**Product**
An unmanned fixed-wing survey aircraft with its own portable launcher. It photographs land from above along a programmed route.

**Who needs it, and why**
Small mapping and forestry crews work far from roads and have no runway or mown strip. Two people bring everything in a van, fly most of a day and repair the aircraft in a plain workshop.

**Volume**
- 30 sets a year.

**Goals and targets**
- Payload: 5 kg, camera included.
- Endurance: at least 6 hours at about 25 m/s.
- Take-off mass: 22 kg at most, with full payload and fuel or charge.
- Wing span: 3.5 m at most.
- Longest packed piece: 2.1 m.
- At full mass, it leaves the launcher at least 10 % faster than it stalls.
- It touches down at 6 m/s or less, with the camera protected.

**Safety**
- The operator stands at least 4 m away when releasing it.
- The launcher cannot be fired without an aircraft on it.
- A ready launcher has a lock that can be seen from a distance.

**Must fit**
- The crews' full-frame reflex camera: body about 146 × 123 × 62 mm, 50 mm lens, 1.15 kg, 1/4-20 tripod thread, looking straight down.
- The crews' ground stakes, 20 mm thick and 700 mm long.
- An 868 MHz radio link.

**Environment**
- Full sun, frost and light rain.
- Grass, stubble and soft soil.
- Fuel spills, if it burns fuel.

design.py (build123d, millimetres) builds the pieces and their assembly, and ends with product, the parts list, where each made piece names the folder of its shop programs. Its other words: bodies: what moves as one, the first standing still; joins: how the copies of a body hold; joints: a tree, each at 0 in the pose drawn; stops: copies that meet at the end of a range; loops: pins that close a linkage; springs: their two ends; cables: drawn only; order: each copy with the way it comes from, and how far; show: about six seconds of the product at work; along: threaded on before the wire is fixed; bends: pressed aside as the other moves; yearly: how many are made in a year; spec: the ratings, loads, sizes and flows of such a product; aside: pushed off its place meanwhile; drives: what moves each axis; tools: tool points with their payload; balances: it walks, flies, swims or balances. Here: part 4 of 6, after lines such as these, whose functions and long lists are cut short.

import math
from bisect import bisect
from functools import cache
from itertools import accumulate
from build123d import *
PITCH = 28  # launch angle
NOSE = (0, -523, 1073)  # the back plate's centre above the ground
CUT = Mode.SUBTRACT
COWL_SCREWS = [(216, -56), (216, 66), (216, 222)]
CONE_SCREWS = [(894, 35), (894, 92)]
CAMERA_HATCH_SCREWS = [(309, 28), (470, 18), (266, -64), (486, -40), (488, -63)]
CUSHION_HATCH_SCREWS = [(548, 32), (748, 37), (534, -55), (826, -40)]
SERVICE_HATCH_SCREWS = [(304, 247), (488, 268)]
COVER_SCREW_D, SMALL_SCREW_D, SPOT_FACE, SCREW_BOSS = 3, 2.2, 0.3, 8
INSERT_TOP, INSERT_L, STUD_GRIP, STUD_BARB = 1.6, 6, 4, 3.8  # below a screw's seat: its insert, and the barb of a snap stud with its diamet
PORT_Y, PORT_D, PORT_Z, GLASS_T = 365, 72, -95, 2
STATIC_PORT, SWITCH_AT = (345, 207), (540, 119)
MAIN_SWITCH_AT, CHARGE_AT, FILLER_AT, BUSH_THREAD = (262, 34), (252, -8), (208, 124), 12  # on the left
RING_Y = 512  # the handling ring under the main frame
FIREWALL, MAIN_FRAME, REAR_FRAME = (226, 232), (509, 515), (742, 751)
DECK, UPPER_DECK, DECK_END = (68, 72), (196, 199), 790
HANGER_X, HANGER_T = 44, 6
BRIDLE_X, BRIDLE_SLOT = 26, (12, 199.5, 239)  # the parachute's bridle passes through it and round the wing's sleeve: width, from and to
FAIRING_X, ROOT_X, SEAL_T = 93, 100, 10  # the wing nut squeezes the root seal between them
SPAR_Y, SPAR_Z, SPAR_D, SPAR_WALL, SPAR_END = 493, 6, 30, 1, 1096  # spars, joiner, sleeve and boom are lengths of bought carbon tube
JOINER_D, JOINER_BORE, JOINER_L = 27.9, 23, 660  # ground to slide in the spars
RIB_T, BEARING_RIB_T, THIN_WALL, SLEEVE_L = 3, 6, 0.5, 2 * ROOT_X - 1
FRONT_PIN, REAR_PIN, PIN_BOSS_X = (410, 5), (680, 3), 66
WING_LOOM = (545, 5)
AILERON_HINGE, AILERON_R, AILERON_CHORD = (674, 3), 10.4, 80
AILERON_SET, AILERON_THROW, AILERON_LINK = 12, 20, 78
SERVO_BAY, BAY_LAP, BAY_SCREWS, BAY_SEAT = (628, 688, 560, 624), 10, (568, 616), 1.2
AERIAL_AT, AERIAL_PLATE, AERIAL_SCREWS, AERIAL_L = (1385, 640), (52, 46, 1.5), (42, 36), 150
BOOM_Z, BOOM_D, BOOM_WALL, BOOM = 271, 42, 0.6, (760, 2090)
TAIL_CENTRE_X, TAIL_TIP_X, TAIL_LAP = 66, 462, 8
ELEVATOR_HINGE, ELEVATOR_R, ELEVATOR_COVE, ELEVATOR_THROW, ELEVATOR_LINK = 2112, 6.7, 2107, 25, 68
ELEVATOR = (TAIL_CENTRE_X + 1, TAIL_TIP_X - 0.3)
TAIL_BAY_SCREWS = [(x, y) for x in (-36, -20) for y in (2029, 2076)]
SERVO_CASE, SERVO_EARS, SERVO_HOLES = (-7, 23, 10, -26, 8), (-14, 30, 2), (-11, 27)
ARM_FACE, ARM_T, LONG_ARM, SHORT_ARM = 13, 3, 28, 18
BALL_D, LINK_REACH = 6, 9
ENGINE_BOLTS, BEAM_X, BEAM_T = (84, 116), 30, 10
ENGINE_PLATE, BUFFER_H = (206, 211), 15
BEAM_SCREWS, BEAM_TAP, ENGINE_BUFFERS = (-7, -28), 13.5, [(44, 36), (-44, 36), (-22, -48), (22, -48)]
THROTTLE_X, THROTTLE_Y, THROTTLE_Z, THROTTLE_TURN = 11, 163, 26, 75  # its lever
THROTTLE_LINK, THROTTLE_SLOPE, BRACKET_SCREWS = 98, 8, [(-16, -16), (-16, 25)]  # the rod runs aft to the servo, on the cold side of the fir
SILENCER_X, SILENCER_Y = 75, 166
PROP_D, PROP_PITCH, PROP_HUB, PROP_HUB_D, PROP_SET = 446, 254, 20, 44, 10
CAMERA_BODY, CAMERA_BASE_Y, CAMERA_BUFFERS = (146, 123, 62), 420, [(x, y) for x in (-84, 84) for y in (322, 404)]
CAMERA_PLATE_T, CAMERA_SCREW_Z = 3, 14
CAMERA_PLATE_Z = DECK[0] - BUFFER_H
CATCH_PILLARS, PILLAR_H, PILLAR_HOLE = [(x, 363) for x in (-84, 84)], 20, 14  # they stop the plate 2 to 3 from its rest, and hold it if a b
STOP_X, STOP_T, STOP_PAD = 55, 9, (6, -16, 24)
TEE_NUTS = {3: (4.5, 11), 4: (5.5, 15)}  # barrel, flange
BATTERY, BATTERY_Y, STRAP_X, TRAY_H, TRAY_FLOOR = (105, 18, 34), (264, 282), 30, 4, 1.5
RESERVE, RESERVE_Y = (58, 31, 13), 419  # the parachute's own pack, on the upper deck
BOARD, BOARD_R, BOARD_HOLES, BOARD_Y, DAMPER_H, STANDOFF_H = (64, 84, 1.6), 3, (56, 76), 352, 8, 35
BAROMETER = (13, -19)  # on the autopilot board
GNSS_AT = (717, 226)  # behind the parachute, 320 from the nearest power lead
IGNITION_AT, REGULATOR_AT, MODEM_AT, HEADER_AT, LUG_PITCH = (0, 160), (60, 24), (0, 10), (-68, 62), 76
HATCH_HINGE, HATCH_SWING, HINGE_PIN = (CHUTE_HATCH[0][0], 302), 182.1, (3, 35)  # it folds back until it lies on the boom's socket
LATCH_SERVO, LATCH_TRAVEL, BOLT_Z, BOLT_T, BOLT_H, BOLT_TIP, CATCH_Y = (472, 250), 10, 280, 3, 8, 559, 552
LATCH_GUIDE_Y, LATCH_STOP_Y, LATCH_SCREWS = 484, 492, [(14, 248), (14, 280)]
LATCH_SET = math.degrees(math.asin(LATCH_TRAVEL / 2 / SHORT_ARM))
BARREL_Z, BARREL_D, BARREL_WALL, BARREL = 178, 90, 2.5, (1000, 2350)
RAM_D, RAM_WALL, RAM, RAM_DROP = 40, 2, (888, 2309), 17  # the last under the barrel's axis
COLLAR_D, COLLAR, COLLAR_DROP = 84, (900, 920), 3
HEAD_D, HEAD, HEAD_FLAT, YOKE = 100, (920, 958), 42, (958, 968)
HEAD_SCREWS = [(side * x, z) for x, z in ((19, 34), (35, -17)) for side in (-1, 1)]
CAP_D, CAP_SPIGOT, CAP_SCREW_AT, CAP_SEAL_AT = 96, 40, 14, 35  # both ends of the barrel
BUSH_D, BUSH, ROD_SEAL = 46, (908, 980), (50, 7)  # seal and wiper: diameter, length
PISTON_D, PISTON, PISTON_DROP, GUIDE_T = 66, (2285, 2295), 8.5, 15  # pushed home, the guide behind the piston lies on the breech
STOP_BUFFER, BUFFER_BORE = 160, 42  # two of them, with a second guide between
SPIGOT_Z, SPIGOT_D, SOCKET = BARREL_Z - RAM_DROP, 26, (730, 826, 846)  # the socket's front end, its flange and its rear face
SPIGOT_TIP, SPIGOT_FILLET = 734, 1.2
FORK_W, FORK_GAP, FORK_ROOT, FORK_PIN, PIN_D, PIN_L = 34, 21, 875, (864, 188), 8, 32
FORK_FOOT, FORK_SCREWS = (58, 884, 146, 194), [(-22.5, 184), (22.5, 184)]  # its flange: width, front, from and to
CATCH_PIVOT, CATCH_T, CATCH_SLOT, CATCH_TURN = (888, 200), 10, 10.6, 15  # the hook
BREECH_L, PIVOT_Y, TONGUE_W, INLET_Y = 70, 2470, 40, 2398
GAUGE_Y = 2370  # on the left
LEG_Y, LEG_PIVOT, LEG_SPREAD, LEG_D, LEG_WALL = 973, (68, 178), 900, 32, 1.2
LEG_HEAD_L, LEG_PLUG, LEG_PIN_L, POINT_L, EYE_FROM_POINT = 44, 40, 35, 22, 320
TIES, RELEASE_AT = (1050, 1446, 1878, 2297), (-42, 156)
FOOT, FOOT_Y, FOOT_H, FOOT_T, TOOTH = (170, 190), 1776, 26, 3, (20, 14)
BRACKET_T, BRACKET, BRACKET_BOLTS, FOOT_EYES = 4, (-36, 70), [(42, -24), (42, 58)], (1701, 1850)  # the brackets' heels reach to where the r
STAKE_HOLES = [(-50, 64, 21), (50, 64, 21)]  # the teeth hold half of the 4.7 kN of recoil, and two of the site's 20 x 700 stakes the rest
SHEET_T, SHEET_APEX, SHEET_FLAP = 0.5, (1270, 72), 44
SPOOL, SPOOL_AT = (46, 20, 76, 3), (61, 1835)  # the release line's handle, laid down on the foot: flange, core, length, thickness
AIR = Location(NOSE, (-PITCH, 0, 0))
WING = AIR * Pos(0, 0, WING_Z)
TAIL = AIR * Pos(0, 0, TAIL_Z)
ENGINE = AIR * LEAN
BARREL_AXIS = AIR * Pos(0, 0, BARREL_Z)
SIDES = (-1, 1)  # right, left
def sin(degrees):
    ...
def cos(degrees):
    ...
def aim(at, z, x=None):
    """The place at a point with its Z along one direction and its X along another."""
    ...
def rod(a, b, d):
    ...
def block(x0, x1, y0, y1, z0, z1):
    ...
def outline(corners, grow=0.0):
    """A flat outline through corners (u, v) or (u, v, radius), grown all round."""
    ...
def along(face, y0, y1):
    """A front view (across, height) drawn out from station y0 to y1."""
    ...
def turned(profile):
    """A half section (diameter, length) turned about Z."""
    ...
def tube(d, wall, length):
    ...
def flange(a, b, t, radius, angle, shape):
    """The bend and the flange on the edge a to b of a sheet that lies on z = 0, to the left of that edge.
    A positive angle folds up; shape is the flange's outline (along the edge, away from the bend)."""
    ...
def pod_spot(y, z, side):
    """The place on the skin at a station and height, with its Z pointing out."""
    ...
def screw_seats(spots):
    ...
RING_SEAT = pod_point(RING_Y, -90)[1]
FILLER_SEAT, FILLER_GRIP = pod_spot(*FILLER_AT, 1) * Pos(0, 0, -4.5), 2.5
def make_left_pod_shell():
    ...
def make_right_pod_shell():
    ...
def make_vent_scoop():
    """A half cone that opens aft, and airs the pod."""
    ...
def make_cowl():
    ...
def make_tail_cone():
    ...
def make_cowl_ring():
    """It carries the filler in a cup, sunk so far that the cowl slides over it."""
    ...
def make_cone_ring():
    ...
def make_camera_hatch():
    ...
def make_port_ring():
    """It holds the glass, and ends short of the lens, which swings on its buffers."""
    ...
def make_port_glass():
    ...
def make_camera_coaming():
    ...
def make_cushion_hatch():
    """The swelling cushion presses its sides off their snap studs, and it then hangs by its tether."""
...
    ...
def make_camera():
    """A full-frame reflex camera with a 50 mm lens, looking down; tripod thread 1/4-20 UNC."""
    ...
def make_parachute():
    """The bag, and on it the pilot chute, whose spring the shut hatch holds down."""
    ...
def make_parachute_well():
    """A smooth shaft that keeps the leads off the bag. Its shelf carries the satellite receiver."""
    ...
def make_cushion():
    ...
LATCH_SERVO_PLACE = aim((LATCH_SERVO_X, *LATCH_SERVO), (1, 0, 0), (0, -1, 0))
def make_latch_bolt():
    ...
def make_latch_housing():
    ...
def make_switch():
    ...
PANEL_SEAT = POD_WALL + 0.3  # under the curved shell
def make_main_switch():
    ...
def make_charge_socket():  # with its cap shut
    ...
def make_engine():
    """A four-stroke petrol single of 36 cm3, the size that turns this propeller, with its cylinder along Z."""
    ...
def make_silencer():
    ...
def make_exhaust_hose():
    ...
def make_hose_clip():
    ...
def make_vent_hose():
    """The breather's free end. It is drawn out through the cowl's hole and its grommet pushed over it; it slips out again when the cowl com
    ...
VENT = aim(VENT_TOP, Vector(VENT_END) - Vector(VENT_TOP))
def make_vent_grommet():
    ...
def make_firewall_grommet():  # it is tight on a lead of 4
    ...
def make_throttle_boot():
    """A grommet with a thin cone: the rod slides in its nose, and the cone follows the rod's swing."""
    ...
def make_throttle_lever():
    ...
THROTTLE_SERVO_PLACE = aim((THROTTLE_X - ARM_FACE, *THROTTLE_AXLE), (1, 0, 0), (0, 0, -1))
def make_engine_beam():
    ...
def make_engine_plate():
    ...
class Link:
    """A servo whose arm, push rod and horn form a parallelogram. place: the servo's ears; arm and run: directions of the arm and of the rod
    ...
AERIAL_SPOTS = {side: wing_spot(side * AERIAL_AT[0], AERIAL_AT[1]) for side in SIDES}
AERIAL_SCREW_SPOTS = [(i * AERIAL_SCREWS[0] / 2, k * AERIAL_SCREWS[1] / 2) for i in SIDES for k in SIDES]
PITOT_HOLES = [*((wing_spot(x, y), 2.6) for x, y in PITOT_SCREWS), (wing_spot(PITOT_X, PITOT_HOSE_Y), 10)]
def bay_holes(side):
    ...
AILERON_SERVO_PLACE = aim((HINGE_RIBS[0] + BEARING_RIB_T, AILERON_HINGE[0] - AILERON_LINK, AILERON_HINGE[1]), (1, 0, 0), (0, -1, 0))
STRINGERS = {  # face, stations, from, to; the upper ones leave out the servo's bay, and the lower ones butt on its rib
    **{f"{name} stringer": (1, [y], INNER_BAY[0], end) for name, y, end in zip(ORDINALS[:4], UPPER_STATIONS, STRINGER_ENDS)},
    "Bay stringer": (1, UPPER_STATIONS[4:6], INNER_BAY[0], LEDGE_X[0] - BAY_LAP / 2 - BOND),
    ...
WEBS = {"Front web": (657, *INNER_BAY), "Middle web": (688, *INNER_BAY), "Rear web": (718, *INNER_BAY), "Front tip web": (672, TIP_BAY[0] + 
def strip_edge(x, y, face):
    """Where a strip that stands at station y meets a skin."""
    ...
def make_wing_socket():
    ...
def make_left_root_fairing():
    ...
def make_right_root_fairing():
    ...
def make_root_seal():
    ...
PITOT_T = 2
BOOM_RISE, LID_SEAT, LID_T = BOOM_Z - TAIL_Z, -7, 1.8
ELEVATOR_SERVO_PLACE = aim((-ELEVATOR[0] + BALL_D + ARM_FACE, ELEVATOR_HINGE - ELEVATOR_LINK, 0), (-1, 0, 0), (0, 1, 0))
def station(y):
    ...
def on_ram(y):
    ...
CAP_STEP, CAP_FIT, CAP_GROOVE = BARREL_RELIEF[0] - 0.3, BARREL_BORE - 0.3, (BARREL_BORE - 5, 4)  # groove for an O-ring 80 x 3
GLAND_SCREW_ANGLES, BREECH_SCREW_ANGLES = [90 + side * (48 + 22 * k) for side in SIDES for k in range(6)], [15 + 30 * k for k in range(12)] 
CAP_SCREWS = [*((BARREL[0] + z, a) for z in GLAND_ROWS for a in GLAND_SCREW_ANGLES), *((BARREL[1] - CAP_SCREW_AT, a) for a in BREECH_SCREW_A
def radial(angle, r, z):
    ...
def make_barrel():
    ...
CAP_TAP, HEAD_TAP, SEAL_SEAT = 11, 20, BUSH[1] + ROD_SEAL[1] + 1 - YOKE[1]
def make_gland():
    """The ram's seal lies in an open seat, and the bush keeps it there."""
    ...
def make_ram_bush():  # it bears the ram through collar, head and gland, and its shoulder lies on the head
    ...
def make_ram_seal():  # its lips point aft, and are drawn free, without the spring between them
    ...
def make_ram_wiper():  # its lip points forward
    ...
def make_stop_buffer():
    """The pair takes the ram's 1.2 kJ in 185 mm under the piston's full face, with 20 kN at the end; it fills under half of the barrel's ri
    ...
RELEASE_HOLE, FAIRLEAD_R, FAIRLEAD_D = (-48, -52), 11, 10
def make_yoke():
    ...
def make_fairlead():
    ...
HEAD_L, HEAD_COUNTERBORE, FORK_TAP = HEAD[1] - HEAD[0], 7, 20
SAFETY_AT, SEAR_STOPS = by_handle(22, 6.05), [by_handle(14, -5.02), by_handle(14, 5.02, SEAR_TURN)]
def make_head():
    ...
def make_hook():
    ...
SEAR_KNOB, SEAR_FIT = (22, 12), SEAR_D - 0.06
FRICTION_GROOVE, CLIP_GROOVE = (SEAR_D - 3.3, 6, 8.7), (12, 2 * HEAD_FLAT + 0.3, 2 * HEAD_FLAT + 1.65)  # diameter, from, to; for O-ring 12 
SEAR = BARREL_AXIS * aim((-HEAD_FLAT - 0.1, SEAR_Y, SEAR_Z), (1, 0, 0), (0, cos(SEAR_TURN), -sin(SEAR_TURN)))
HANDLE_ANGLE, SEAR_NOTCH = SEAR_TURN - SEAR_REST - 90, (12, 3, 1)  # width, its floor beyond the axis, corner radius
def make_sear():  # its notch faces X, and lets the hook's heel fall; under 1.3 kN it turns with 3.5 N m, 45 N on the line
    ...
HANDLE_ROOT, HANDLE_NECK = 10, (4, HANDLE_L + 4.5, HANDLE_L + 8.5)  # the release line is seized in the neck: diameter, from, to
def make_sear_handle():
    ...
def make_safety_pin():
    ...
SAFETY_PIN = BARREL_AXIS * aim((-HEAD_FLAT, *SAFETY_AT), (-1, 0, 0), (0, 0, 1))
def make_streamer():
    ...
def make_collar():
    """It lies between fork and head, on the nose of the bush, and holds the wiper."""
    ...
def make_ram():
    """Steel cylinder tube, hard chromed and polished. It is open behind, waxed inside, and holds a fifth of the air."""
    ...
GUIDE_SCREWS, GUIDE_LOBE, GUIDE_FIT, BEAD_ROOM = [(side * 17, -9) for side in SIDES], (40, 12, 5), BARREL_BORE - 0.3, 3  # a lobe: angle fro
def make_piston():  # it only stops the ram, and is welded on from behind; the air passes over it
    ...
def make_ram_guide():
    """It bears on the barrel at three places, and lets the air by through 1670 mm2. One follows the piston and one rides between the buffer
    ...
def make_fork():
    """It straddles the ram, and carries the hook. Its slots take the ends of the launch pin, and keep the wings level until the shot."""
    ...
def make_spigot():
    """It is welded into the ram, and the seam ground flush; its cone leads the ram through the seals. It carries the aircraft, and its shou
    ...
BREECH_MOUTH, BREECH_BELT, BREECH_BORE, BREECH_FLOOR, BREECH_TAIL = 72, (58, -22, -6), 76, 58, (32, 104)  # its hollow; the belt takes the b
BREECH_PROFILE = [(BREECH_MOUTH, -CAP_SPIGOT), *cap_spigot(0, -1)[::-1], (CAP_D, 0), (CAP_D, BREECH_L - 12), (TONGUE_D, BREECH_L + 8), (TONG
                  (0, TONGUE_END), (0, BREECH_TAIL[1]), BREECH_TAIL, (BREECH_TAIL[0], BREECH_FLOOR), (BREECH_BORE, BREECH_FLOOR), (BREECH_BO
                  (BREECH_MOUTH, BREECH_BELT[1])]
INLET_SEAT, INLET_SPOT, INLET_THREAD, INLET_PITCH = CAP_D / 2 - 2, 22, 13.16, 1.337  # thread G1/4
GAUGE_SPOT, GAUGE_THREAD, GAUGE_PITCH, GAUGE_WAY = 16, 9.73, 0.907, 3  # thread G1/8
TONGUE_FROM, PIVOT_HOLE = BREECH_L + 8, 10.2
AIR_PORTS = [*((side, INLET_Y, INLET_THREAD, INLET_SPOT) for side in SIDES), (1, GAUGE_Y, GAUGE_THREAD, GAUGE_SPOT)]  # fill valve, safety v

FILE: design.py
def make_breech():
    with BuildPart() as breech:
        add(turned(BREECH_PROFILE))
        add([block(side * TONGUE_W / 2, side * 60, -60, 60, TONGUE_FROM, 200) for side in SIDES], mode=CUT)
        add(rod((-60, 0, PIVOT_Y - BARREL[1]), (60, 0, PIVOT_Y - BARREL[1]), PIVOT_HOLE), mode=CUT)
        add([rod(radial(a, CAP_STEP / 2 - CAP_TAP, -CAP_SCREW_AT), radial(a, 50, -CAP_SCREW_AT), 6) for a in BREECH_SCREW_ANGLES], mode=CUT)
        for side, y, thread_d, spot in AIR_PORTS:
            add([rod((side * 60, 0, y - BARREL[1]), (side * x, 0, y - BARREL[1]), d) for x, d in ((BREECH_BORE / 2 - 2, thread_d), (INLET_SEAT, spot))], mode=CUT)
    return breech.part


def make_fill_valve():
    with BuildPart() as valve:
        add(turned([(5, -10), (INLET_THREAD, -10), (INLET_THREAD, 0), (14, 0), (14, 16), (10, 16), (10, 20), (12, 21), (12, 25), (10, 26), (10, 32), (5, 32)]))
        with BuildSketch():
            RegularPolygon(8.5, 6, major_radius=False)
            Circle(2.5, mode=CUT)
        extrude(amount=10)
    return valve.part


def make_safety_valve():  # its knob lets the air out, so that the ram can be pushed home
    with BuildPart() as valve:
        add(turned([(5, -10), (INLET_THREAD, -10), (INLET_THREAD, 0), (15, 0), (15, 22), (5, 22), (5, 24), (12, 24), (12, 28), (0, 28), (0, 0), (5, 0)]))
        add(hexagon(17, 0, 8))
    return valve.part


def make_gauge():
    with BuildPart() as gauge:
        add(turned([(GAUGE_WAY, -8), (GAUGE_THREAD, -8), (GAUGE_THREAD, 0), (12, 0), (12, 6), (25, 6), (25, 17), (22, 17), (22, 16), (0, 16), (0, 0), (GAUGE_WAY, 0)]))
        add(hexagon(13, 0, 5))
    return gauge.part


def make_release_handle():
    """The release line's last 6 m are wound on it, and paid out to the side for the shot."""
    flange_d, core, length, t = SPOOL
    with BuildPart() as handle:
        add(turned([(core - 4, 0), (flange_d, 0), (flange_d, t), (core, t), (core, length - t), (flange_d, length - t), (flange_d, length), (core - 4, length)]))
        add(rod((0, 0, length / 2), (core, 0, length / 2), 5), mode=CUT)  # the line is knotted inside it
    return handle.part


def make_lanyard():
    flange_d, core, length, t = SPOOL
    return turned([(core, t), (flange_d - 2, t), (flange_d - 2, length - t), (core, length - t)])


def make_cable_tie():
    r, x, y = BARREL_D / 2, RELEASE_AT[0], BARREL_Z - RELEASE_AT[1]
    turn = math.degrees(math.atan2(y, x))
    band = lambda t: [radial(turn - 27, r + t, 0)[:2], radial(turn - 3, r + 5 + t, 0)[:2], radial(turn + 3, r + 5 + t, 0)[:2], radial(turn + 27, r + t, 0)[:2], (0, 0)]
    with BuildPart() as tie:
        add([rod((0, 0, -2.4), (0, 0, 2.4), BARREL_D + 2.4), upright(outline(band(1.2)), -2.4, 2.4), block(-4, 4, r + 0.5, r + 6, -3.8, 3.8)])
        add([rod((0, 0, -5), (0, 0, 5), BARREL_D), upright(outline(band(0)), -5, 5)], mode=CUT)
    return tie.part


# The legs stand square to the barrel, and are drawn along Z from their pivots
LEG_DROP = LEG_PIVOT[1] + (NOSE[2] - LEG_Y * sin(PITCH)) / cos(PITCH)
LEG_L = math.hypot(LEG_SPREAD - LEG_PIVOT[0], LEG_DROP)
LEGS = [AIR * aim((side * LEG_PIVOT[0], LEG_Y, LEG_PIVOT[1]), (side * (LEG_SPREAD - LEG_PIVOT[0]), 0, -LEG_DROP), (-side * LEG_DROP, 0, -(LEG_SPREAD - LEG_PIVOT[0]))) for side in SIDES]
LEG_TUBE_L, LEG_FIT, LEG_TONGUE = LEG_L - LEG_HEAD_L - POINT_L - 6, LEG_D - 2 * LEG_WALL - 0.15, 2 * (LEG_Y - YOKE[1])
LEG_PINS = (LEG_PLUG / 2, LEG_TUBE_L - LEG_PLUG / 2)
LEG_EYE_AT = LEG_L - LEG_HEAD_L - EYE_FROM_POINT
LEG_BORE, LEG_BORE_END = 23, 30  # heads and points are hollow
LEG_HEAD_PROFILE = [(0, -12), (18, -12), (26, -7), (LEG_D, 24), (LEG_D, LEG_HEAD_L), (LEG_FIT, LEG_HEAD_L), (LEG_FIT, LEG_HEAD_L + LEG_PLUG - 1), (LEG_FIT - 2, LEG_HEAD_L + LEG_PLUG),
                    (LEG_BORE, LEG_HEAD_L + LEG_PLUG), (LEG_BORE, LEG_BORE_END), (0, LEG_BORE_END)]
POINT_PROFILE = [(0, 4), (LEG_BORE, 4), (LEG_BORE, -LEG_PLUG), (LEG_FIT - 2, -LEG_PLUG), (LEG_FIT, 1 - LEG_PLUG), (LEG_FIT, 0), (LEG_D, 0), (LEG_D, 6), (3, POINT_L + 4.2), (0, POINT_L + 4.2)]
TONGUE_ROOT, LEG_PIVOT_HOLE, LEG_HOLES = 24, 8.2, [*((z, 4) for z in LEG_PINS), (LEG_EYE_AT, 6.2)]


def make_leg():
    with BuildPart() as leg:
        add(tube(LEG_D, LEG_WALL, LEG_TUBE_L))
        add([rod((-20, 0, z), (20, 0, z), d) for z, d in LEG_HOLES], mode=CUT)
    return leg.part


def make_leg_head():
    with BuildPart() as head:
        add(turned(LEG_HEAD_PROFILE))
        add([block(-20, 20, side * LEG_TONGUE / 2, side * 20, -20, TONGUE_ROOT) for side in SIDES], mode=CUT)
        add([rod((0, -20, 0), (0, 20, 0), LEG_PIVOT_HOLE), rod((-20, 0, LEG_HEAD_L + LEG_PINS[0]), (20, 0, LEG_HEAD_L + LEG_PINS[0]), 4)], mode=CUT)
    return head.part


def make_leg_point():
    with BuildPart() as point:
        add(turned(POINT_PROFILE))
        add(rod((-20, 0, -LEG_PLUG / 2), (20, 0, -LEG_PLUG / 2), 4), mode=CUT)
    return point.part


# The toothed foot and its two brackets stand level
FOOT_R = 3
FOOT_FLAT = (FOOT[0] / 2 - FOOT_R - FOOT_T, FOOT[1] / 2 - FOOT_R - FOOT_T)
FOOT_NOTCH = 6
FOOT_OUTLINE = [(i * (FOOT_FLAT[0] - a), k * (FOOT_FLAT[1] - b)) for i, k in ((1, -1), (1, 1), (-1, 1), (-1, -1))
                for a, b in [(0, FOOT_NOTCH), (FOOT_NOTCH, FOOT_NOTCH), (FOOT_NOTCH, 0)][::i * k]]
PIVOT = (BARREL_AXIS * Pos(0, PIVOT_Y, 0)).position
FOOT_HOLES = [*((side * x, PIVOT.Y + y - FOOT_Y) for side in SIDES for x, y in BRACKET_BOLTS), *((0, y - FOOT_Y) for y in FOOT_EYES)]


def teeth(length):
    high, count = FOOT_H - FOOT_T - FOOT_R, round(length / TOOTH[0])
    step = length / count
    row = [(length - step * (k + f), h) for k in range(count) for f, h in ((0.08, high - TOOTH[1]), (0.46, high), (0.54, high), (0.92, high - TOOTH[1]))]
    return [(0, 0), (length, 0), (length, high - TOOTH[1]), *row, (0, high - TOOTH[1])]


FOOT_FOLDS = [(a, b, FOOT_T, FOOT_R, -90, teeth(math.dist(a, b))) for a, b in zip(FOOT_OUTLINE[2::3], (FOOT_OUTLINE[3:] + FOOT_OUTLINE[:1])[::3])]


def make_foot():
    with BuildPart() as foot:
        add(upright(outline(FOOT_OUTLINE), 0, FOOT_T))
        for fold in FOOT_FOLDS:
            add(flange(*fold))
        add([rod((x, y, -1), (x, y, 5), 6.6) for x, y in FOOT_HOLES], mode=CUT)
        add([rod((x, y, -1), (x, y, 5), d) for x, y, d in STAKE_HOLES], mode=CUT)
    return foot.part


BRACKET_R, BRACKET_RISE = 4, PIVOT.Z - FOOT_H
CHEEK_X, BRACKET_EDGE = TONGUE_W / 2 + 0.05 + BRACKET_T, BRACKET_BOLTS[0][0] + 11
CHEEK_H, BRACKET_HOLE = BRACKET_RISE - BRACKET_T - BRACKET_R, 10.4


def bracket_sheet(side):
    """The base, the fold and the holes of a bracket; the right one is drawn turned round."""
    y0, y1 = sorted(side * y for y in BRACKET)
    base = [(CHEEK_X + BRACKET_R, y1), (CHEEK_X + BRACKET_R, y0), (BRACKET_EDGE, y0, 6), (BRACKET_EDGE, y1, 6)]
    cheek = [(0, 0), (y1 - y0, 0), (y1 - y0, 14), (y1 + 14, CHEEK_H + 12), (y1 + 7, CHEEK_H + 17), (y1 - 7, CHEEK_H + 17), (y1 - 14, CHEEK_H + 12), (0, 14)]
    return base, (*base[:2], BRACKET_T, BRACKET_R, 90, cheek), [(x, side * y, 6.6) for x, y in BRACKET_BOLTS]


def foot_bracket(side):
    base, fold, holes = bracket_sheet(side)
    with BuildPart() as bracket:
        add(upright(outline(base), 0, BRACKET_T))
        add(flange(*fold))
        add([*(rod((x, y, -1), (x, y, 5), d) for x, y, d in holes), rod((0, 0, BRACKET_RISE), (40, 0, BRACKET_RISE), BRACKET_HOLE)], mode=CUT)
    return bracket.part


def make_right_foot_bracket():
    return foot_bracket(-1)


def make_left_foot_bracket():
    return foot_bracket(1)


# The ballast sheet hangs by two snap hooks from the legs and by a stay from the foot
EYE_R, EYE_WIRE, EYE_H, HOOK_R, HOOK_WIRE, HOOK_L, SHEET_HOLE = 10, 5, 14, 7, 4, 42, 10
LEG_EYES = [leg * aim((LEG_D / 2, 0, LEG_HEAD_L + LEG_EYE_AT), (1, 0, 0), (0, 1, 0)) for leg in LEGS]
EYE_TIP = (LEG_EYES[1] * Pos(0, 0, EYE_H + EYE_R)).position

HOOK_END = EYE_TIP.X - (HOOK_R - HOOK_WIRE / 2 - EYE_WIRE / 2 - 0.03)
SHEET_HALF = HOOK_END - HOOK_L - HOOK_R + (SHEET_HOLE - HOOK_WIRE) / 2 - 0.5
SHEET_RUN = Vector(0, SHEET_APEX[0] - EYE_TIP.Y, SHEET_APEX[1] - EYE_TIP.Z)
SHEET = aim((0, EYE_TIP.Y, EYE_TIP.Z), Vector(1, 0, 0).cross(SHEET_RUN), (1, 0, 0)) * Pos(0, 0, -SHEET_T / 2)
SHEET_HOLES = [(-SHEET_HALF, 0), (SHEET_HALF, 0), (0, SHEET_RUN.length)]
SHEET_FLAT = [(SHEET_HALF - 4, -16), (SHEET_HALF + 12, -10), (SHEET_HALF + 12, 14), (14, SHEET_RUN.length + 4), (6, SHEET_RUN.length + 11),
              (-6, SHEET_RUN.length + 11), (-14, SHEET_RUN.length + 4), (-SHEET_HALF - 12, 14), (-SHEET_HALF - 12, -10), (4 - SHEET_HALF, -16)]


def skirt(a, b, first, last):
    """A skirt along an edge; an end with a reach runs on, rounded, under the hook, and one without runs out."""
    length = math.dist(a, b)
    end = lambda reach: [(0, 4), (-reach, 10), (-reach, 0.6 * SHEET_FLAP), (12 - reach, 0.9 * SHEET_FLAP), (40 - reach, SHEET_FLAP)] if reach else [(0, 4), (24, 5)]
    return a, b, SHEET_T, 4, -80, [(0, 0), (length, 0), *((length - s, h) for s, h in end(last)), *end(first)[::-1]]


SKIRT_REACH = (14, 26)  # in front, at the sides
SHEET_FOLDS = [skirt(SHEET_FLAT[9], SHEET_FLAT[0], SKIRT_REACH[0], SKIRT_REACH[0]), skirt(SHEET_FLAT[2], SHEET_FLAT[3], SKIRT_REACH[1], 0), skirt(SHEET_FLAT[6], SHEET_FLAT[7], 0, SKIRT_REACH[1])]
STAY_D, STAY_ENDS = 2.5, [Vector(0, FOOT_EYES[0] - EYE_R + EYE_WIRE / 2, FOOT_H + EYE_H), (SHEET * Pos(0, SHEET_RUN.length + SHEET_HOLE / 2, SHEET_T / 2)).position]


def make_stay_sleeve():
    return turned([(STAY_D, -14), (7, -14), (10, -10), (10, 10), (7, 14), (STAY_D, 14)])


def make_ballast_sheet():
    with BuildPart() as sheet:
        add(upright(outline(SHEET_FLAT), 0, SHEET_T))
        for fold in SHEET_FOLDS:
            add(flange(*fold))
        add([rod((x, y, -1), (x, y, 2), SHEET_HOLE + 1) for x, y in SHEET_HOLES], mode=CUT)
    return sheet.part


def make_eyelet():
    return turned([(SHEET_HOLE, -0.5), (17, -0.5), (17, 0), (SHEET_HOLE + 1, 0), (SHEET_HOLE + 1, SHEET_T), (17, SHEET_T), (17, SHEET_T + 0.5), (SHEET_HOLE, SHEET_T + 0.5)])


def make_eye_bolt(d, length):
    """Its ring stands in the XZ plane."""
    k = d / 6
    with BuildPart() as bolt:
        add(turned([(0, -length), (d - 1, -length), (d, 0.5 - length), (d, 0), (12 * k, 0), (12 * k, 2 * k), (4 * k, 4.5 * k), (0, 4.5 * k)]))
        add(Location((0, 0, EYE_H * k), (90, 0, 0)) * Rot(0, 0, 90) * Solid.make_torus(EYE_R * k, EYE_WIRE * k / 2))
    return bolt.part


def make_handling_ring():
    """A swivel bolt whose link hangs plumb."""
    with BuildPart() as ring:
        add(turned([(0, -16), (3, -16), (4, -15.5), (4, 0), (8, 0), (8, 2), (5, 4), (5, 9), (0, 10)]))
        add(Location((0, 0, 6), (0, PITCH - 90, 0)) * Location((7, 0, 0), (90, 0, 0)) * make_snap_hook(7, 3, 20))
    return ring.part


def make_snap_hook(r=HOOK_R, wire=HOOK_WIRE, length=HOOK_L):
    """Drawn shut, in the XY plane, from the centre of one end along X."""
    with BuildPart() as hook:
        with BuildLine() as path:
            Line((0, -r), (length, -r))
            ThreePointArc((length, -r), (length + r, 0), (length, r))
            Line((length, r), (0, r))
            ThreePointArc((0, r), (-r, 0), (0, -r))
        with BuildSketch(Plane((0, -r, 0), z_dir=(1, 0, 0))):
            Circle(wire / 2)
        sweep(path=path.line)
    return hook.part


# ---------------------------------------------------------------- standard parts
CAP_HEADS = {2: 3.8, 3: 5.5, 4: 7, 5: 8.5, 6: 10, 8: 13, 10: 16}
BUTTON_HEADS = {3: (5.7, 1.65), 4: (7.6, 2.2), 5: (9.5, 2.75), 6: (10.5, 3.3)}
PAN_HEADS = {2.2: (4.2, 1.8)}
NUTS = {2: (4, 1.6), 3: (5.5, 2.4), 4: (7, 3.2), 5: (8, 4.7), 6: (10, 5.2), 8: (13, 6.8), 10: (16, 8.4), BUSH_THREAD: (14, 2)}


def shank(d, length):
    return [(0, -length), (0.76 * d, -length), (d, 0.12 * d - length), (d, 0)]


def hexagon(flats, z0, z1):
    return upright(outline([radial(60 * k, flats / 2 / cos(30), 0)[:2] for k in range(6)]), z0, z1)


def make_cap_screw(d, length, head=None):
    head = head or CAP_HEADS[d]
    with BuildPart() as screw:
        add(turned([*shank(d, length), (head, 0), (head, 0.9 * d), (head - 0.2 * d, d), (0, d)]))
        add(hexagon(0.78 * d, 0.45 * d, d), mode=CUT)
    return screw.part


def make_button_screw(d, length):
    head, high = BUTTON_HEADS[d]
    with BuildPart() as screw:
        add(turned([*shank(d, length), (head, 0), (head, 0.15 * high), (0.8 * head, 0.6 * high), (0.45 * head, high), (0, high)]))
        add(hexagon(0.6 * d, 0.4 * high, high), mode=CUT)
    return screw.part


def make_tapping_screw(d, length):
    head, high = PAN_HEADS[d]
    with BuildPart() as screw:
        add(turned([(0, -length), (0.2 * d, -length), (d, 0.8 * d - length), (d, 0), (head, 0), (head, 0.55 * high), (0.65 * head, high), (0, high)]))
        add([block(-a, a, -b, b, 0.45 * high, high) for a, b in ((0.25 * head, 0.3), (0.3, 0.25 * head))], mode=CUT)
    return screw.part


def make_hex_bolt(d, length):
    with BuildPart() as bolt:
        add(turned([*shank(d, length), (0, 0)]))
        add(hexagon(NUTS[d][0], 0, 0.7 * d))
    return bolt.part


def make_nut(d, high=None):
    with BuildPart() as nut:
        add(hexagon(NUTS[d][0], 0, high or NUTS[d][1]))
        add(rod((0, 0, -1), (0, 0, 30), d), mode=CUT)
    return nut.part


def make_wing_nut():
    with BuildPart() as nut:
        add(turned([(0, 0), (10, 0), (8, 6.5), (0, 6.5)]))
        add([along(outline([(side * 4, 2.4), (side * 9.5, 6), (side * 12.5, 11.5), (side * 8.5, 13), (side * 3.4, 6.2)]), -1, 1) for side in SIDES])
        add(rod((0, 0, -1), (0, 0, 30), 5), mode=CUT)
    return nut.part


def make_dowel(d, length):
    return turned([(0, 0), (0.8 * d, 0), (d, 0.1 * d), (d, length - 0.1 * d), (0.8 * d, length), (0, length)])


def make_threaded_rod(d, length):
    return turned([*shank(d, length), (0, 0)])


def make_insert(d, length):
    return turned([(d, 0), (d + 1, 0), (d + 1, -length), (d, -length)])


def make_o_ring(bore, cord):
    with BuildPart() as ring:
        Torus((bore + cord) / 2, cord / 2)
    return ring.part


def make_e_clip():
    with BuildPart() as clip:
        add(tube(23, 5.5, 1.3))
        add(block(0, 20, -5.2, 5.2, -1, 2), mode=CUT)
    return clip.part


def make_buffer(d, high, thread, below, above):
    """A rubber mount on z = 0; each end has a stud of that length, or a tapped hole if it is negative."""
    return turned([(0, -below), (thread, -below), (thread, 0), (d, 0), (d, high), (thread, high), (thread, high + above), (0, high + above)])


def make_standoff(d, high):
    with BuildPart() as standoff:
        add([hexagon(NUTS[d][0], 0, high), rod((0, 0, -6), (0, 0, 0), d)])
        add(rod((0, 0, high - 2 * d), (0, 0, high), d), mode=CUT)
    return standoff.part


def make_tee_nut(d, length):  # its prongs are left out
    barrel, flange_d = TEE_NUTS[d]
    return turned([(d, -length), (barrel, -length), (barrel, 0), (flange_d, 0), (flange_d, 1), (d, 1)])


def make_washer(bore, d, t):
    return turned([(bore, 0), (d, 0), (d, t), (bore, t)])


# ---------------------------------------------------------------- places
X, Y, Z = (1, 0, 0), (0, 1, 0), (0, 0, 1)
FORE, DOWN = (0, -1, 0), (0, 0, -1)
FLIP = Rot(180, 0, 0)
WINGS = ("right", "left")


def outward(side):
    return side, 0, 0


def spanwise(frame, x, y, z, way=1):
    """The places on both sides at x from the centre, with Z pointing outward, or inward if way is -1."""
    return [frame * aim((side * x, y, z), outward(side * way), Y) for side in SIDES]


def paired(frame, x, y=0, z=0):
    return [frame * Pos(side * x, y, z) for side in SIDES]


def both_wings(y, z=0):
    return [WING * Location((0, y, z), (0, 0, turn)) for turn in (180, 0)]


def strip_places(name):
    if name in WEBS:
        return both_wings(WEBS[name][0])
    face, stations, *_ = STRINGERS[name]
    return [place for y in stations for place in both_wings(y, strip_edge(0, y, face))]


SHAFT = AIR * aim((0, 0, 0), FORE, (cos(PROP_SET), 0, sin(PROP_SET)))
AILERONS = [WING * Pos(0, *AILERON_HINGE) * Rot(side * AILERON_SET, 0, 0) for side in SIDES]
ELEVATOR_AXIS = TAIL * Pos(0, ELEVATOR_HINGE, 0)
THROTTLE_ARM = (0, -sin(THROTTLE_TURN / 2 + THROTTLE_SLOPE), -cos(THROTTLE_TURN / 2 + THROTTLE_SLOPE))
THROTTLE_RUN = Vector(0, -cos(THROTTLE_SLOPE), sin(THROTTLE_SLOPE))
THROTTLE_LEVER = ENGINE * aim((THROTTLE_X, THROTTLE_Y, THROTTLE_Z), X, THROTTLE_ARM)
AILERON_SERVO = AILERON_SERVO_PLACE.position
LINKS = [*(Link(WING, aim((side * AILERON_SERVO.X, AILERON_SERVO.Y, AILERON_SERVO.Z), outward(side), FORE), (0, -sin(side * AILERON_SET), cos(AILERON_SET)), LONG_ARM, Y, AILERON_LINK)
           for side in SIDES),
         Link(TAIL, ELEVATOR_SERVO_PLACE, DOWN, SHORT_ARM, Y, ELEVATOR_LINK),
         Link(ENGINE, THROTTLE_SERVO_PLACE, THROTTLE_ARM, SHORT_ARM, THROTTLE_RUN, THROTTLE_LINK)]
ELEVATOR_LINKAGE, THROTTLE_LINKAGE = LINKS[2:]
LATCH_CASE = AIR * LATCH_SERVO_PLACE
LATCH_ARM = AIR * aim(LATCH_SERVO_PLACE.position, X, (0, sin(LATCH_SET), cos(LATCH_SET)))
SERVOS = [*(link.case for link in LINKS), LATCH_CASE]
EAR_TOP = [Pos(x, 0, SERVO_EARS[2]) for x in SERVO_HOLES]
SERVO_SCREWS = [case * ear for case in SERVOS for ear in EAR_TOP]
OVER_BALL = Pos(0, 0, BALL_D / 2)
HORN_SCREWS = [*(link.sockets[1] * OVER_BALL for link in LINKS[:2]), ELEVATOR_LINKAGE.sockets[1] * FLIP * OVER_BALL]
BALL_SCREWS = [*(link.sockets[0] * OVER_BALL for link in LINKS), THROTTLE_LINKAGE.sockets[1] * OVER_BALL]

UNITS = [AIR * aim((IGNITION_AT[0], FIREWALL[0], IGNITION_AT[1]), FORE, X), AIR * aim((HEADER_AT[0], FIREWALL[0], HEADER_AT[1]), FORE, Z),
         AIR * aim((REGULATOR_AT[0], FIREWALL[1], REGULATOR_AT[1]), Y, Z), AIR * aim((MODEM_AT[0], MAIN_FRAME[0], MODEM_AT[1]), FORE, X)]
LUGS = [*(unit * Pos(side * LUG_PITCH / 2, 0, 0) for unit in UNITS for side in SIDES), *(AIR * aim((x, MAIN_FRAME[0], z), FORE, X) for x, z in LATCH_SCREWS),
        *(ENGINE * aim((x, FIREWALL[1], z), Y) for x, z in BRACKET_SCREWS)]
BEHIND_LUGS = [lug * Pos(0, 0, FIREWALL[0] - FIREWALL[1]) * FLIP for lug in LUGS]
ENGINE_MOUNTS = [ENGINE * aim((x, ENGINE_PLATE[1], z), Y) for x, z in ENGINE_BUFFERS]
CAMERA_MOUNTS = [AIR * Pos(x, y, CAMERA_PLATE_Z) for x, y in CAMERA_BUFFERS]
PILLARS = [AIR * Pos(x, y, DECK[0]) * FLIP for x, y in CATCH_PILLARS]
BOARD_MOUNTS = [AIR * Pos(x, y, UPPER_DECK[1]) for x, y in BOARD_POSTS]
POWER_Z = UPPER_DECK[1] + DAMPER_H
AUTOPILOT_Z = POWER_Z + BOARD[2] + STANDOFF_H
COVERS = {"Cowl": COWL_SCREWS, "Tail cone": CONE_SCREWS, "Camera hatch": CAMERA_HATCH_SCREWS, "Service hatch": SERVICE_HATCH_SCREWS}
COVER_SCREWS = [AIR * seat for spots in COVERS.values() for seat in screw_seats(spots)]
HATCH_STUDS = [AIR * seat for seat in screw_seats(CUSHION_HATCH_SCREWS)]
AERIAL_PLACES = [WING * AERIAL_SPOTS[side] for side in SIDES]
PLATE_SCREWS = [*(place * Pos(u, v, AERIAL_PLATE[2]) for place in AERIAL_PLACES for u, v in AERIAL_SCREW_SPOTS),
                *(WING * spot * Pos(0, 0, PITOT_T - 0.2) for spot, _ in PITOT_HOLES[:4])]
BAY_SCREW_PLACES = [*(WING * spot * Pos(0, 0, BAY_SEAT) for side in SIDES for spot, _ in bay_holes(side)), *(TAIL * Pos(x, y, LID_SEAT - LID_T) * FLIP for x, y in TAIL_BAY_SCREWS)]
TAIL_PLUG = AIR * aim((0, BOOM[0], BOOM_Z), FORE, X)
PANEL_X, ELEVATOR_X = (TAIL_CENTRE_X + TAIL_TIP_X) / 2, sum(ELEVATOR) / 2
CAP_SCREW_PLACES = [station(y) * aim(radial(a, BARREL_D / 2, 0), radial(a, 1, 0)) for y, a in CAP_SCREWS]
BUFFER_STATIONS = [BARREL[0] + CAP_SPIGOT + k * (STOP_BUFFER + GUIDE_T) for k in range(2)]
LEG_BOLTS = [AIR * aim((side * LEG_PIVOT[0], LEG_Y + LEG_TONGUE / 2, LEG_PIVOT[1]), Y) for side in SIDES]
FOOT_BOLTS = [Pos(x, FOOT_Y + y, FOOT_H) for x, y in FOOT_HOLES]
HOOKS = [aim((side * HOOK_END, EYE_TIP.Y, EYE_TIP.Z), SHEET_RUN, outward(-side)) for side in SIDES]
SPOOL_PLACE = Pos(*SPOOL_AT, FOOT_H)
HANDLE = SEAR * aim(radial(HANDLE_ANGLE, -HANDLE_ROOT, -SEAR_KNOB[1] / 2), radial(HANDLE_ANGLE, 1, 0))
STREAMER = SAFETY_PIN * aim((-14.3, 0, 29), (sin(16), 0, cos(16)), (0, -1, 0)) * Pos(0, 0, -SHEET_T / 2)
SWITCH, MAIN_SWITCH, CHARGE_SOCKET = AIR * pod_spot(*SWITCH_AT, -1), AIR * pod_spot(*MAIN_SWITCH_AT, 1), AIR * pod_spot(*CHARGE_AT, 1)
FILLER, STATIC = AIR * FILLER_SEAT, AIR * pod_spot(*STATIC_PORT, -1)
PANEL_NUTS = [MAIN_SWITCH * Pos(0, 0, 0.03), CHARGE_SOCKET * Pos(0, 0, -PANEL_SEAT) * FLIP, FILLER * Pos(0, 0, -FILLER_GRIP) * FLIP]
PORT = AIR * Pos(0, PORT_Y, PORT_Z)

if __name__ == "__main__":
    screw_m3x12, screw_m4x8, screw_m4x16 = make_button_screw(3, 12), make_button_screw(4, 8), make_cap_screw(4, 16)
    cover_screw, small_screw = make_button_screw(COVER_SCREW_D, 8), make_tapping_screw(SMALL_SCREW_D, 9.5)
    nut_m3, nut_m4, lock_nut_m6 = make_nut(3), make_nut(4), make_nut(6, 7)
    assembly = Compound(children=[
        # the launcher
        Pos(0, FOOT_Y, FOOT_H - FOOT_T) * make_foot(),  # Foot-1
        Location((0, PIVOT.Y, FOOT_H), (0, 0, 180)) * make_right_foot_bracket(),  # Right foot bracket-1
        Pos(0, PIVOT.Y, FOOT_H) * make_left_foot_bracket(),  # Left foot bracket-1
        *[bolt * Pos(0, 0, BRACKET_T) * make_button_screw(6, 16) for bolt in FOOT_BOLTS[:4]],  # Bracket screw
        *[bolt * Rot(0, 0, 90) * make_eye_bolt(6, 13) for bolt in FOOT_BOLTS[4:]],  # Foot eye
        *[bolt * Pos(0, 0, -FOOT_T) * FLIP * lock_nut_m6 for bolt in FOOT_BOLTS],  # Foot nut
        aim((-CHEEK_X, PIVOT.Y, PIVOT.Z), outward(-1)) * make_hex_bolt(10, 65),  # Pivot bolt-1
        aim((CHEEK_X, PIVOT.Y, PIVOT.Z), X) * make_nut(10, 11.4),  # Pivot nut-1
        station(BARREL[0]) * make_barrel(),  # Barrel-1
        station(BARREL[1]) * make_breech(),  # Breech-1
        station(INLET_Y) * aim((-INLET_SEAT, 0, 0), outward(-1)) * make_fill_valve(),  # Fill valve-1
        station(INLET_Y) * aim((INLET_SEAT, 0, 0), X) * make_safety_valve(),  # Safety valve-1
        station(GAUGE_Y) * aim((INLET_SEAT, 0, 0), X) * make_gauge(),  # Gauge-1
        station(YOKE[1]) * make_gland(),  # Gland-1
        on_ram(BUSH[0]) * make_ram_bush(),  # Ram bush-1
        on_ram(BUSH[1]) * make_ram_seal(),  # Ram seal-1
        *[station(y) * make_o_ring(80, 3) for y in (BARREL[0] + CAP_SEAL_AT, BARREL[1] - CAP_SEAL_AT)],  # Barrel seal
        *[place * make_button_screw(6, 10) for place in CAP_SCREW_PLACES],  # Barrel screw
        *[station(y) * make_stop_buffer() for y in BUFFER_STATIONS],  # Stop buffer
        station(YOKE[0]) * make_yoke(),  # Yoke-1
        station(YOKE[0]) * Pos(RELEASE_HOLE[0], -RELEASE_HOLE[1], 0) * make_fairlead(),  # Fairlead-1
        station(HEAD[0]) * make_head(),  # Head-1
        *[station(HEAD[0] + HEAD_COUNTERBORE) * Pos(x, -z, 0) * FLIP * make_cap_screw(6, 55) for x, z in HEAD_SCREWS],  # Head screw
        *[BARREL_AXIS * aim((10 - HEAD_FLAT, y, z), outward(-1)) * make_dowel(4, 20) for y, z in SEAR_STOPS],  # Sear stop
        SEAR * make_sear(),  # Sear-1
        HANDLE * make_sear_handle(),  # Sear handle-1
        SEAR * Pos(0, 0, sum(FRICTION_GROOVE[1:]) / 2) * make_o_ring(12, 2),  # Sear friction ring-1
        SEAR * Pos(0, 0, CLIP_GROOVE[1] + 0.02) * make_e_clip(),  # Sear clip-1
        SAFETY_PIN * make_safety_pin(),  # Safety pin-1
        STREAMER * make_streamer(),  # Streamer-1
        *[station(y) * make_cable_tie() for y in TIES],  # Cable tie
        SPOOL_PLACE * make_release_handle(),  # Release handle-1
        SPOOL_PLACE * make_lanyard(),  # Lanyard-1
        on_ram(RAM[0]) * make_ram(),  # Ram-1
        on_ram(SPIGOT_TIP) * make_spigot(),  # Spigot-1
        station(PISTON[0]) * make_piston(),  # Piston-1
        *[station(y) * make_ram_guide() for y in (PISTON[1], BUFFER_STATIONS[1] - GUIDE_T)],  # Ram guide
        *[station(PISTON[1] + GUIDE_T) * Pos(x, y, 0) * make_cap_screw(5, 20) for x, y in GUIDE_SCREWS],  # Guide screw
        station(COLLAR[0]) * Pos(0, COLLAR_DROP, 0) * make_collar(),  # Collar-1
        on_ram(COLLAR[0]) * make_ram_wiper(),  # Ram wiper-1
        AIR * make_fork(),  # Fork-1
        *[AIR * aim((x, FORK_FOOT[1], z), FORE) * make_cap_screw(6, 50) for x, z in FORK_SCREWS],  # Fork screw
        AIR * Pos(0, *CATCH_PIVOT) * make_hook(),  # Hook-1
        AIR * aim((-PIN_L / 2, *CATCH_PIVOT), X) * make_dowel(PIN_D, PIN_L),  # Hook pin-1
        *[leg * make_leg_head() for leg in LEGS],  # Leg head
        *[leg * Pos(0, 0, LEG_HEAD_L) * make_leg() for leg in LEGS],  # Leg
        *[leg * Pos(0, 0, LEG_HEAD_L + LEG_TUBE_L) * make_leg_point() for leg in LEGS],  # Leg point
        *[leg * aim((-LEG_PIN_L / 2, 0, LEG_HEAD_L + z), X) * tube(4, 0.8, LEG_PIN_L) for leg in LEGS for z in LEG_PINS],  # Leg pin
        *[eye * make_eye_bolt(6, 40) for eye in LEG_EYES],  # Leg eye
        *[eye * Pos(0, 0, -LEG_D) * FLIP * lock_nut_m6 for eye in LEG_EYES],  # Leg eye nut
        *[bolt * make_hex_bolt(8, 30) for bolt in LEG_BOLTS],  # Leg bolt
        *[bolt * Pos(0, 0, YOKE[0] - LEG_Y - LEG_TONGUE / 2) * FLIP * make_nut(8, 9.2) for bolt in LEG_BOLTS],  # Leg nut
        SHEET * make_ballast_sheet(),  # Ballast sheet-1
        *[place * make_eyelet() for place in (*(SHEET * Pos(x, y, 0) for x, y in SHEET_HOLES), STREAMER)],  # Eyelet
        *[hook * make_snap_hook() for hook in HOOKS],  # Snap hook
        aim((STAY_ENDS[0] + STAY_ENDS[1]) / 2, STAY_ENDS[1] - STAY_ENDS[0]) * make_stay_sleeve(),  # Stay sleeve-1
        # the pod
        AIR * make_right_pod_shell(),  # Right pod shell-1
        AIR * make_left_pod_shell(),  # Left pod shell-1
        AIR * make_cowl(),  # Cowl-1
        AIR * make_cowl_ring(),  # Cowl ring-1
        AIR * make_tail_cone(),  # Tail cone-1
        AIR * make_cone_ring(),  # Cone ring-1
        AIR * make_camera_hatch(),  # Camera hatch-1

        PORT * make_port_ring(),  # Port ring-1
        PORT * Pos(0, 0, 2.9 - GLASS_T) * make_port_glass(),  # Port glass-1
        AIR * make_camera_coaming(),  # Camera coaming-1
        AIR * make_cushion_hatch(),  # Cushion hatch-1
        AIR * make_cushion_coaming(),  # Cushion coaming-1
        AIR * make_service_hatch(),  # Service hatch-1
        AIR * make_service_coaming(),  # Service coaming-1
        AIR * make_chute_hatch(),  # Parachute hatch-1
        AIR * make_chute_coaming(),  # Parachute coaming-1
        AIR * aim((-14, *HATCH_HINGE), X) * make_dowel(*HINGE_PIN),  # Hatch pin-1
        AIR * make_hatch_spring(),  # Hatch spring-1
        *[place * cover_screw for place in COVER_SCREWS],  # Cover screw
        *[place * Pos(0, 0, -INSERT_TOP) * make_insert(COVER_SCREW_D, INSERT_L) for place in COVER_SCREWS],  # Cover insert
        *[place * make_hatch_stud() for place in HATCH_STUDS],  # Hatch stud
        AIR * make_pylon_cap(),  # Pylon cap-1
        on_ram(SOCKET[0]) * make_launch_socket(),  # Launch socket-1
        AIR * aim((-PIN_L / 2, *FORK_PIN), X) * make_dowel(PIN_D, PIN_L),  # Launch pin-1
        AIR * make_firewall(),  # Firewall-1
        *[AIR * aim((x, FIREWALL[0], z), Y) * make_firewall_grommet() for x, z in FIREWALL_WAYS[:2]],  # Firewall grommet
        ENGINE * aim((THROTTLE_WAY[0], FIREWALL[0], THROTTLE_WAY[1]), Y, X) * make_throttle_boot(),  # Throttle boot-1
        AIR * make_main_frame(),  # Main frame-1
        *[place * make_bridle_guide() for place in paired(AIR, BRIDLE_X)],  # Bridle guide
        AIR * make_rear_frame(),  # Rear frame-1
        AIR * make_front_deck(),  # Front deck-1
        AIR * make_rear_deck(),  # Rear deck-1
        AIR * make_upper_deck(),  # Upper deck-1
        *[place * make_sleeve_hanger() for place in paired(AIR, HANGER_X)],  # Sleeve hanger
        WING * aim((-SLEEVE_L / 2, SPAR_Y, SPAR_Z), X) * make_joiner_sleeve(),  # Joiner sleeve-1
        WING * aim((-JOINER_L / 2, SPAR_Y, SPAR_Z), X) * make_wing_joiner(),  # Wing joiner-1
        WING * make_right_root_fairing(),  # Right root fairing-1
        WING * make_left_root_fairing(),  # Left root fairing-1
        *[place * make_root_seal() for place in paired(WING, FAIRING_X + SEAL_T / 2)],  # Root seal
        *[place * make_wing_socket() for place in spanwise(WING, ROOT_X, *WING_LOOM, -1)],  # Wing socket
        *[place * make_washer(5.3, 11, 0.5) for place in spanwise(WING, PIN_BOSS_X, *FRONT_PIN, -1)],  # Wing nut washer
        *[place * make_wing_nut() for place in spanwise(WING, PIN_BOSS_X - 0.5, *FRONT_PIN, -1)],  # Wing nut
        AIR * aim((0, RING_Y, RING_SEAT - 0.45), DOWN, Y) * make_handling_ring(),  # Handling ring-1
        AIR * Pos(0, RING_Y, RING_NUT_Z) * Rot(0, 0, 90) * nut_m4,  # Ring nut-1
        # what it carries
        AIR * make_tank(),  # Tank-1
        AIR * make_tank_lid(),  # Tank lid-1
        *[AIR * aim((x, TANK_FRONT, z), FORE) * make_hose_barb() for x, z in TANK_BOSSES],  # Hose barb
        FILLER * make_filler(),  # Filler-1
        AIR * VENT * make_vent_hose(),  # Vent hose-1
        AIR * VENT * make_vent_grommet(),  # Vent grommet-1
        UNITS[0] * make_ignition(),  # Ignition-1
        UNITS[1] * make_header_tank(),  # Header tank-1
        UNITS[2] * make_regulator(),  # Regulator-1
        UNITS[3] * make_modem(),  # Modem-1
        *[lug * Pos(0, 0, 2) * screw_m3x12 for lug in LUGS],  # Unit screw
        *[place * make_tee_nut(3, 5) for place in BEHIND_LUGS[:4]],  # Firewall tee nut
        *[place * make_nut(3, 4) for place in BEHIND_LUGS[4:]],  # Unit nut
        AIR * Pos(0, *GNSS_AT) * make_gnss(),  # Satellite receiver-1
        AIR * make_battery_tray(),  # Battery tray-1
        *[AIR * Pos(0, y, TRAY_Z - BATTERY[2] / 2) * make_battery() for y in BATTERY_Y],  # Battery
        *[place * make_battery_strap() for place in paired(AIR, STRAP_X)],  # Battery strap
        AIR * Pos(0, RESERVE_Y, UPPER_DECK[1] + RESERVE[2] / 2) * make_reserve_pack(),  # Reserve pack-1
        SWITCH * make_switch(),  # Ignition switch-1
        SWITCH * Pos(0, 0, 0.03) * make_nut(6, 3),  # Switch nut-1
        MAIN_SWITCH * make_main_switch(),  # Main switch-1
        CHARGE_SOCKET * Pos(0, 0, 0.03) * make_charge_socket(),  # Charge socket-1
        *[place * make_nut(BUSH_THREAD) for place in PANEL_NUTS],  # Panel nut
        *[mount * make_buffer(8, DAMPER_H, 3, 6, -5) for mount in BOARD_MOUNTS],  # Board damper
        *[mount * Pos(0, 0, UPPER_DECK[0] - UPPER_DECK[1]) * FLIP * nut_m3 for mount in BOARD_MOUNTS],  # Damper nut
        AIR * Pos(0, BOARD_Y, POWER_Z) * make_power_board(),  # Power board-1
        *[mount * Pos(0, 0, DAMPER_H + BOARD[2]) * make_standoff(3, STANDOFF_H) for mount in BOARD_MOUNTS],  # Standoff
        AIR * Pos(0, BOARD_Y, AUTOPILOT_Z) * make_autopilot_board(),  # Autopilot board-1
        AIR * Pos(BAROMETER[0], BOARD_Y + BAROMETER[1], AUTOPILOT_Z + BOARD[2]) * make_barometer_cap(),  # Barometer cap-1
        STATIC * make_static_port(),  # Static port-1
        AIR * make_vent_scoop(),  # Vent scoop-1
        *[AIR * Pos(x, y, AUTOPILOT_Z + BOARD[2]) * make_button_screw(3, 6) for x, y in BOARD_POSTS],  # Board screw
        *[mount * make_buffer(15, BUFFER_H, 4, -6, 6) for mount in CAMERA_MOUNTS],  # Camera buffer
        *[AIR * Pos(x, y, DECK[1]) * make_tee_nut(4, DECK[1] - DECK[0] - 0.2) for x, y in CAMERA_BUFFERS + CATCH_PILLARS],  # Deck tee nut
        *[place * make_standoff(4, PILLAR_H) for place in PILLARS],  # Catch pillar
        *[place * Pos(0, 0, PILLAR_H) * make_washer(4.3, 20, 1.2) for place in PILLARS],  # Catch washer
        *[place * Pos(0, 0, PILLAR_H + 1.2) * screw_m4x8 for place in PILLARS],  # Catch screw
        *[place * make_camera_stop() for place in paired(AIR, STOP_X)],  # Camera stop
        *[place * make_stop_pad() for place in paired(AIR, STOP_X)],  # Stop pad
        *[mount * Pos(0, 0, -CAMERA_PLATE_T) * FLIP * screw_m4x8 for mount in CAMERA_MOUNTS],  # Camera plate screw
        AIR * Pos(0, 0, CAMERA_PLATE_Z - CAMERA_PLATE_T) * make_camera_plate(),  # Camera plate-1
        AIR * make_camera(),  # Camera-1
        AIR * aim((0, CAMERA_BASE_Y + CAMERA_PLATE_T, CAMERA_SCREW_Z), Y) * make_cap_screw(6.35, 8, 9.5),  # Camera screw-1
        AIR * make_parachute_well(),  # Parachute well-1
        AIR * make_parachute(),  # Parachute-1
        AIR * make_cushion(),  # Landing cushion-1
        AIR * make_latch_housing(),  # Latch housing-1
        AIR * make_latch_bolt(),  # Latch bolt-1
        AIR * aim((-7, LATCH_STOP_Y, BOLT_Z), X) * make_dowel(3, 14),  # Latch stop-1
        LATCH_ARM * Pos(SHORT_ARM, 0, ARM_FACE) * make_cap_screw(2, 4),  # Latch crank screw-1
        # the engine
        ENGINE * make_engine(),  # Engine-1
        ENGINE * make_silencer(),  # Silencer-1
        ENGINE * Pos(SILENCER_X, SILENCER_Y, -94) * make_exhaust_hose(),  # Exhaust hose-1
        ENGINE * Pos(SILENCER_X, SILENCER_Y, -48) * make_hose_clip(),  # Exhaust clip-1
        THROTTLE_LEVER * make_throttle_lever(),  # Throttle lever-1
        *[place * make_engine_beam() for place in paired(ENGINE, BEAM_X + BEAM_T / 2)],  # Engine beam
        *[ENGINE * Pos(side * (BEAM_X + BEAM_T / 2), y, 6) * screw_m4x16 for side in SIDES for y in ENGINE_BOLTS],  # Engine screw
        ENGINE * make_engine_plate(),  # Engine plate-1
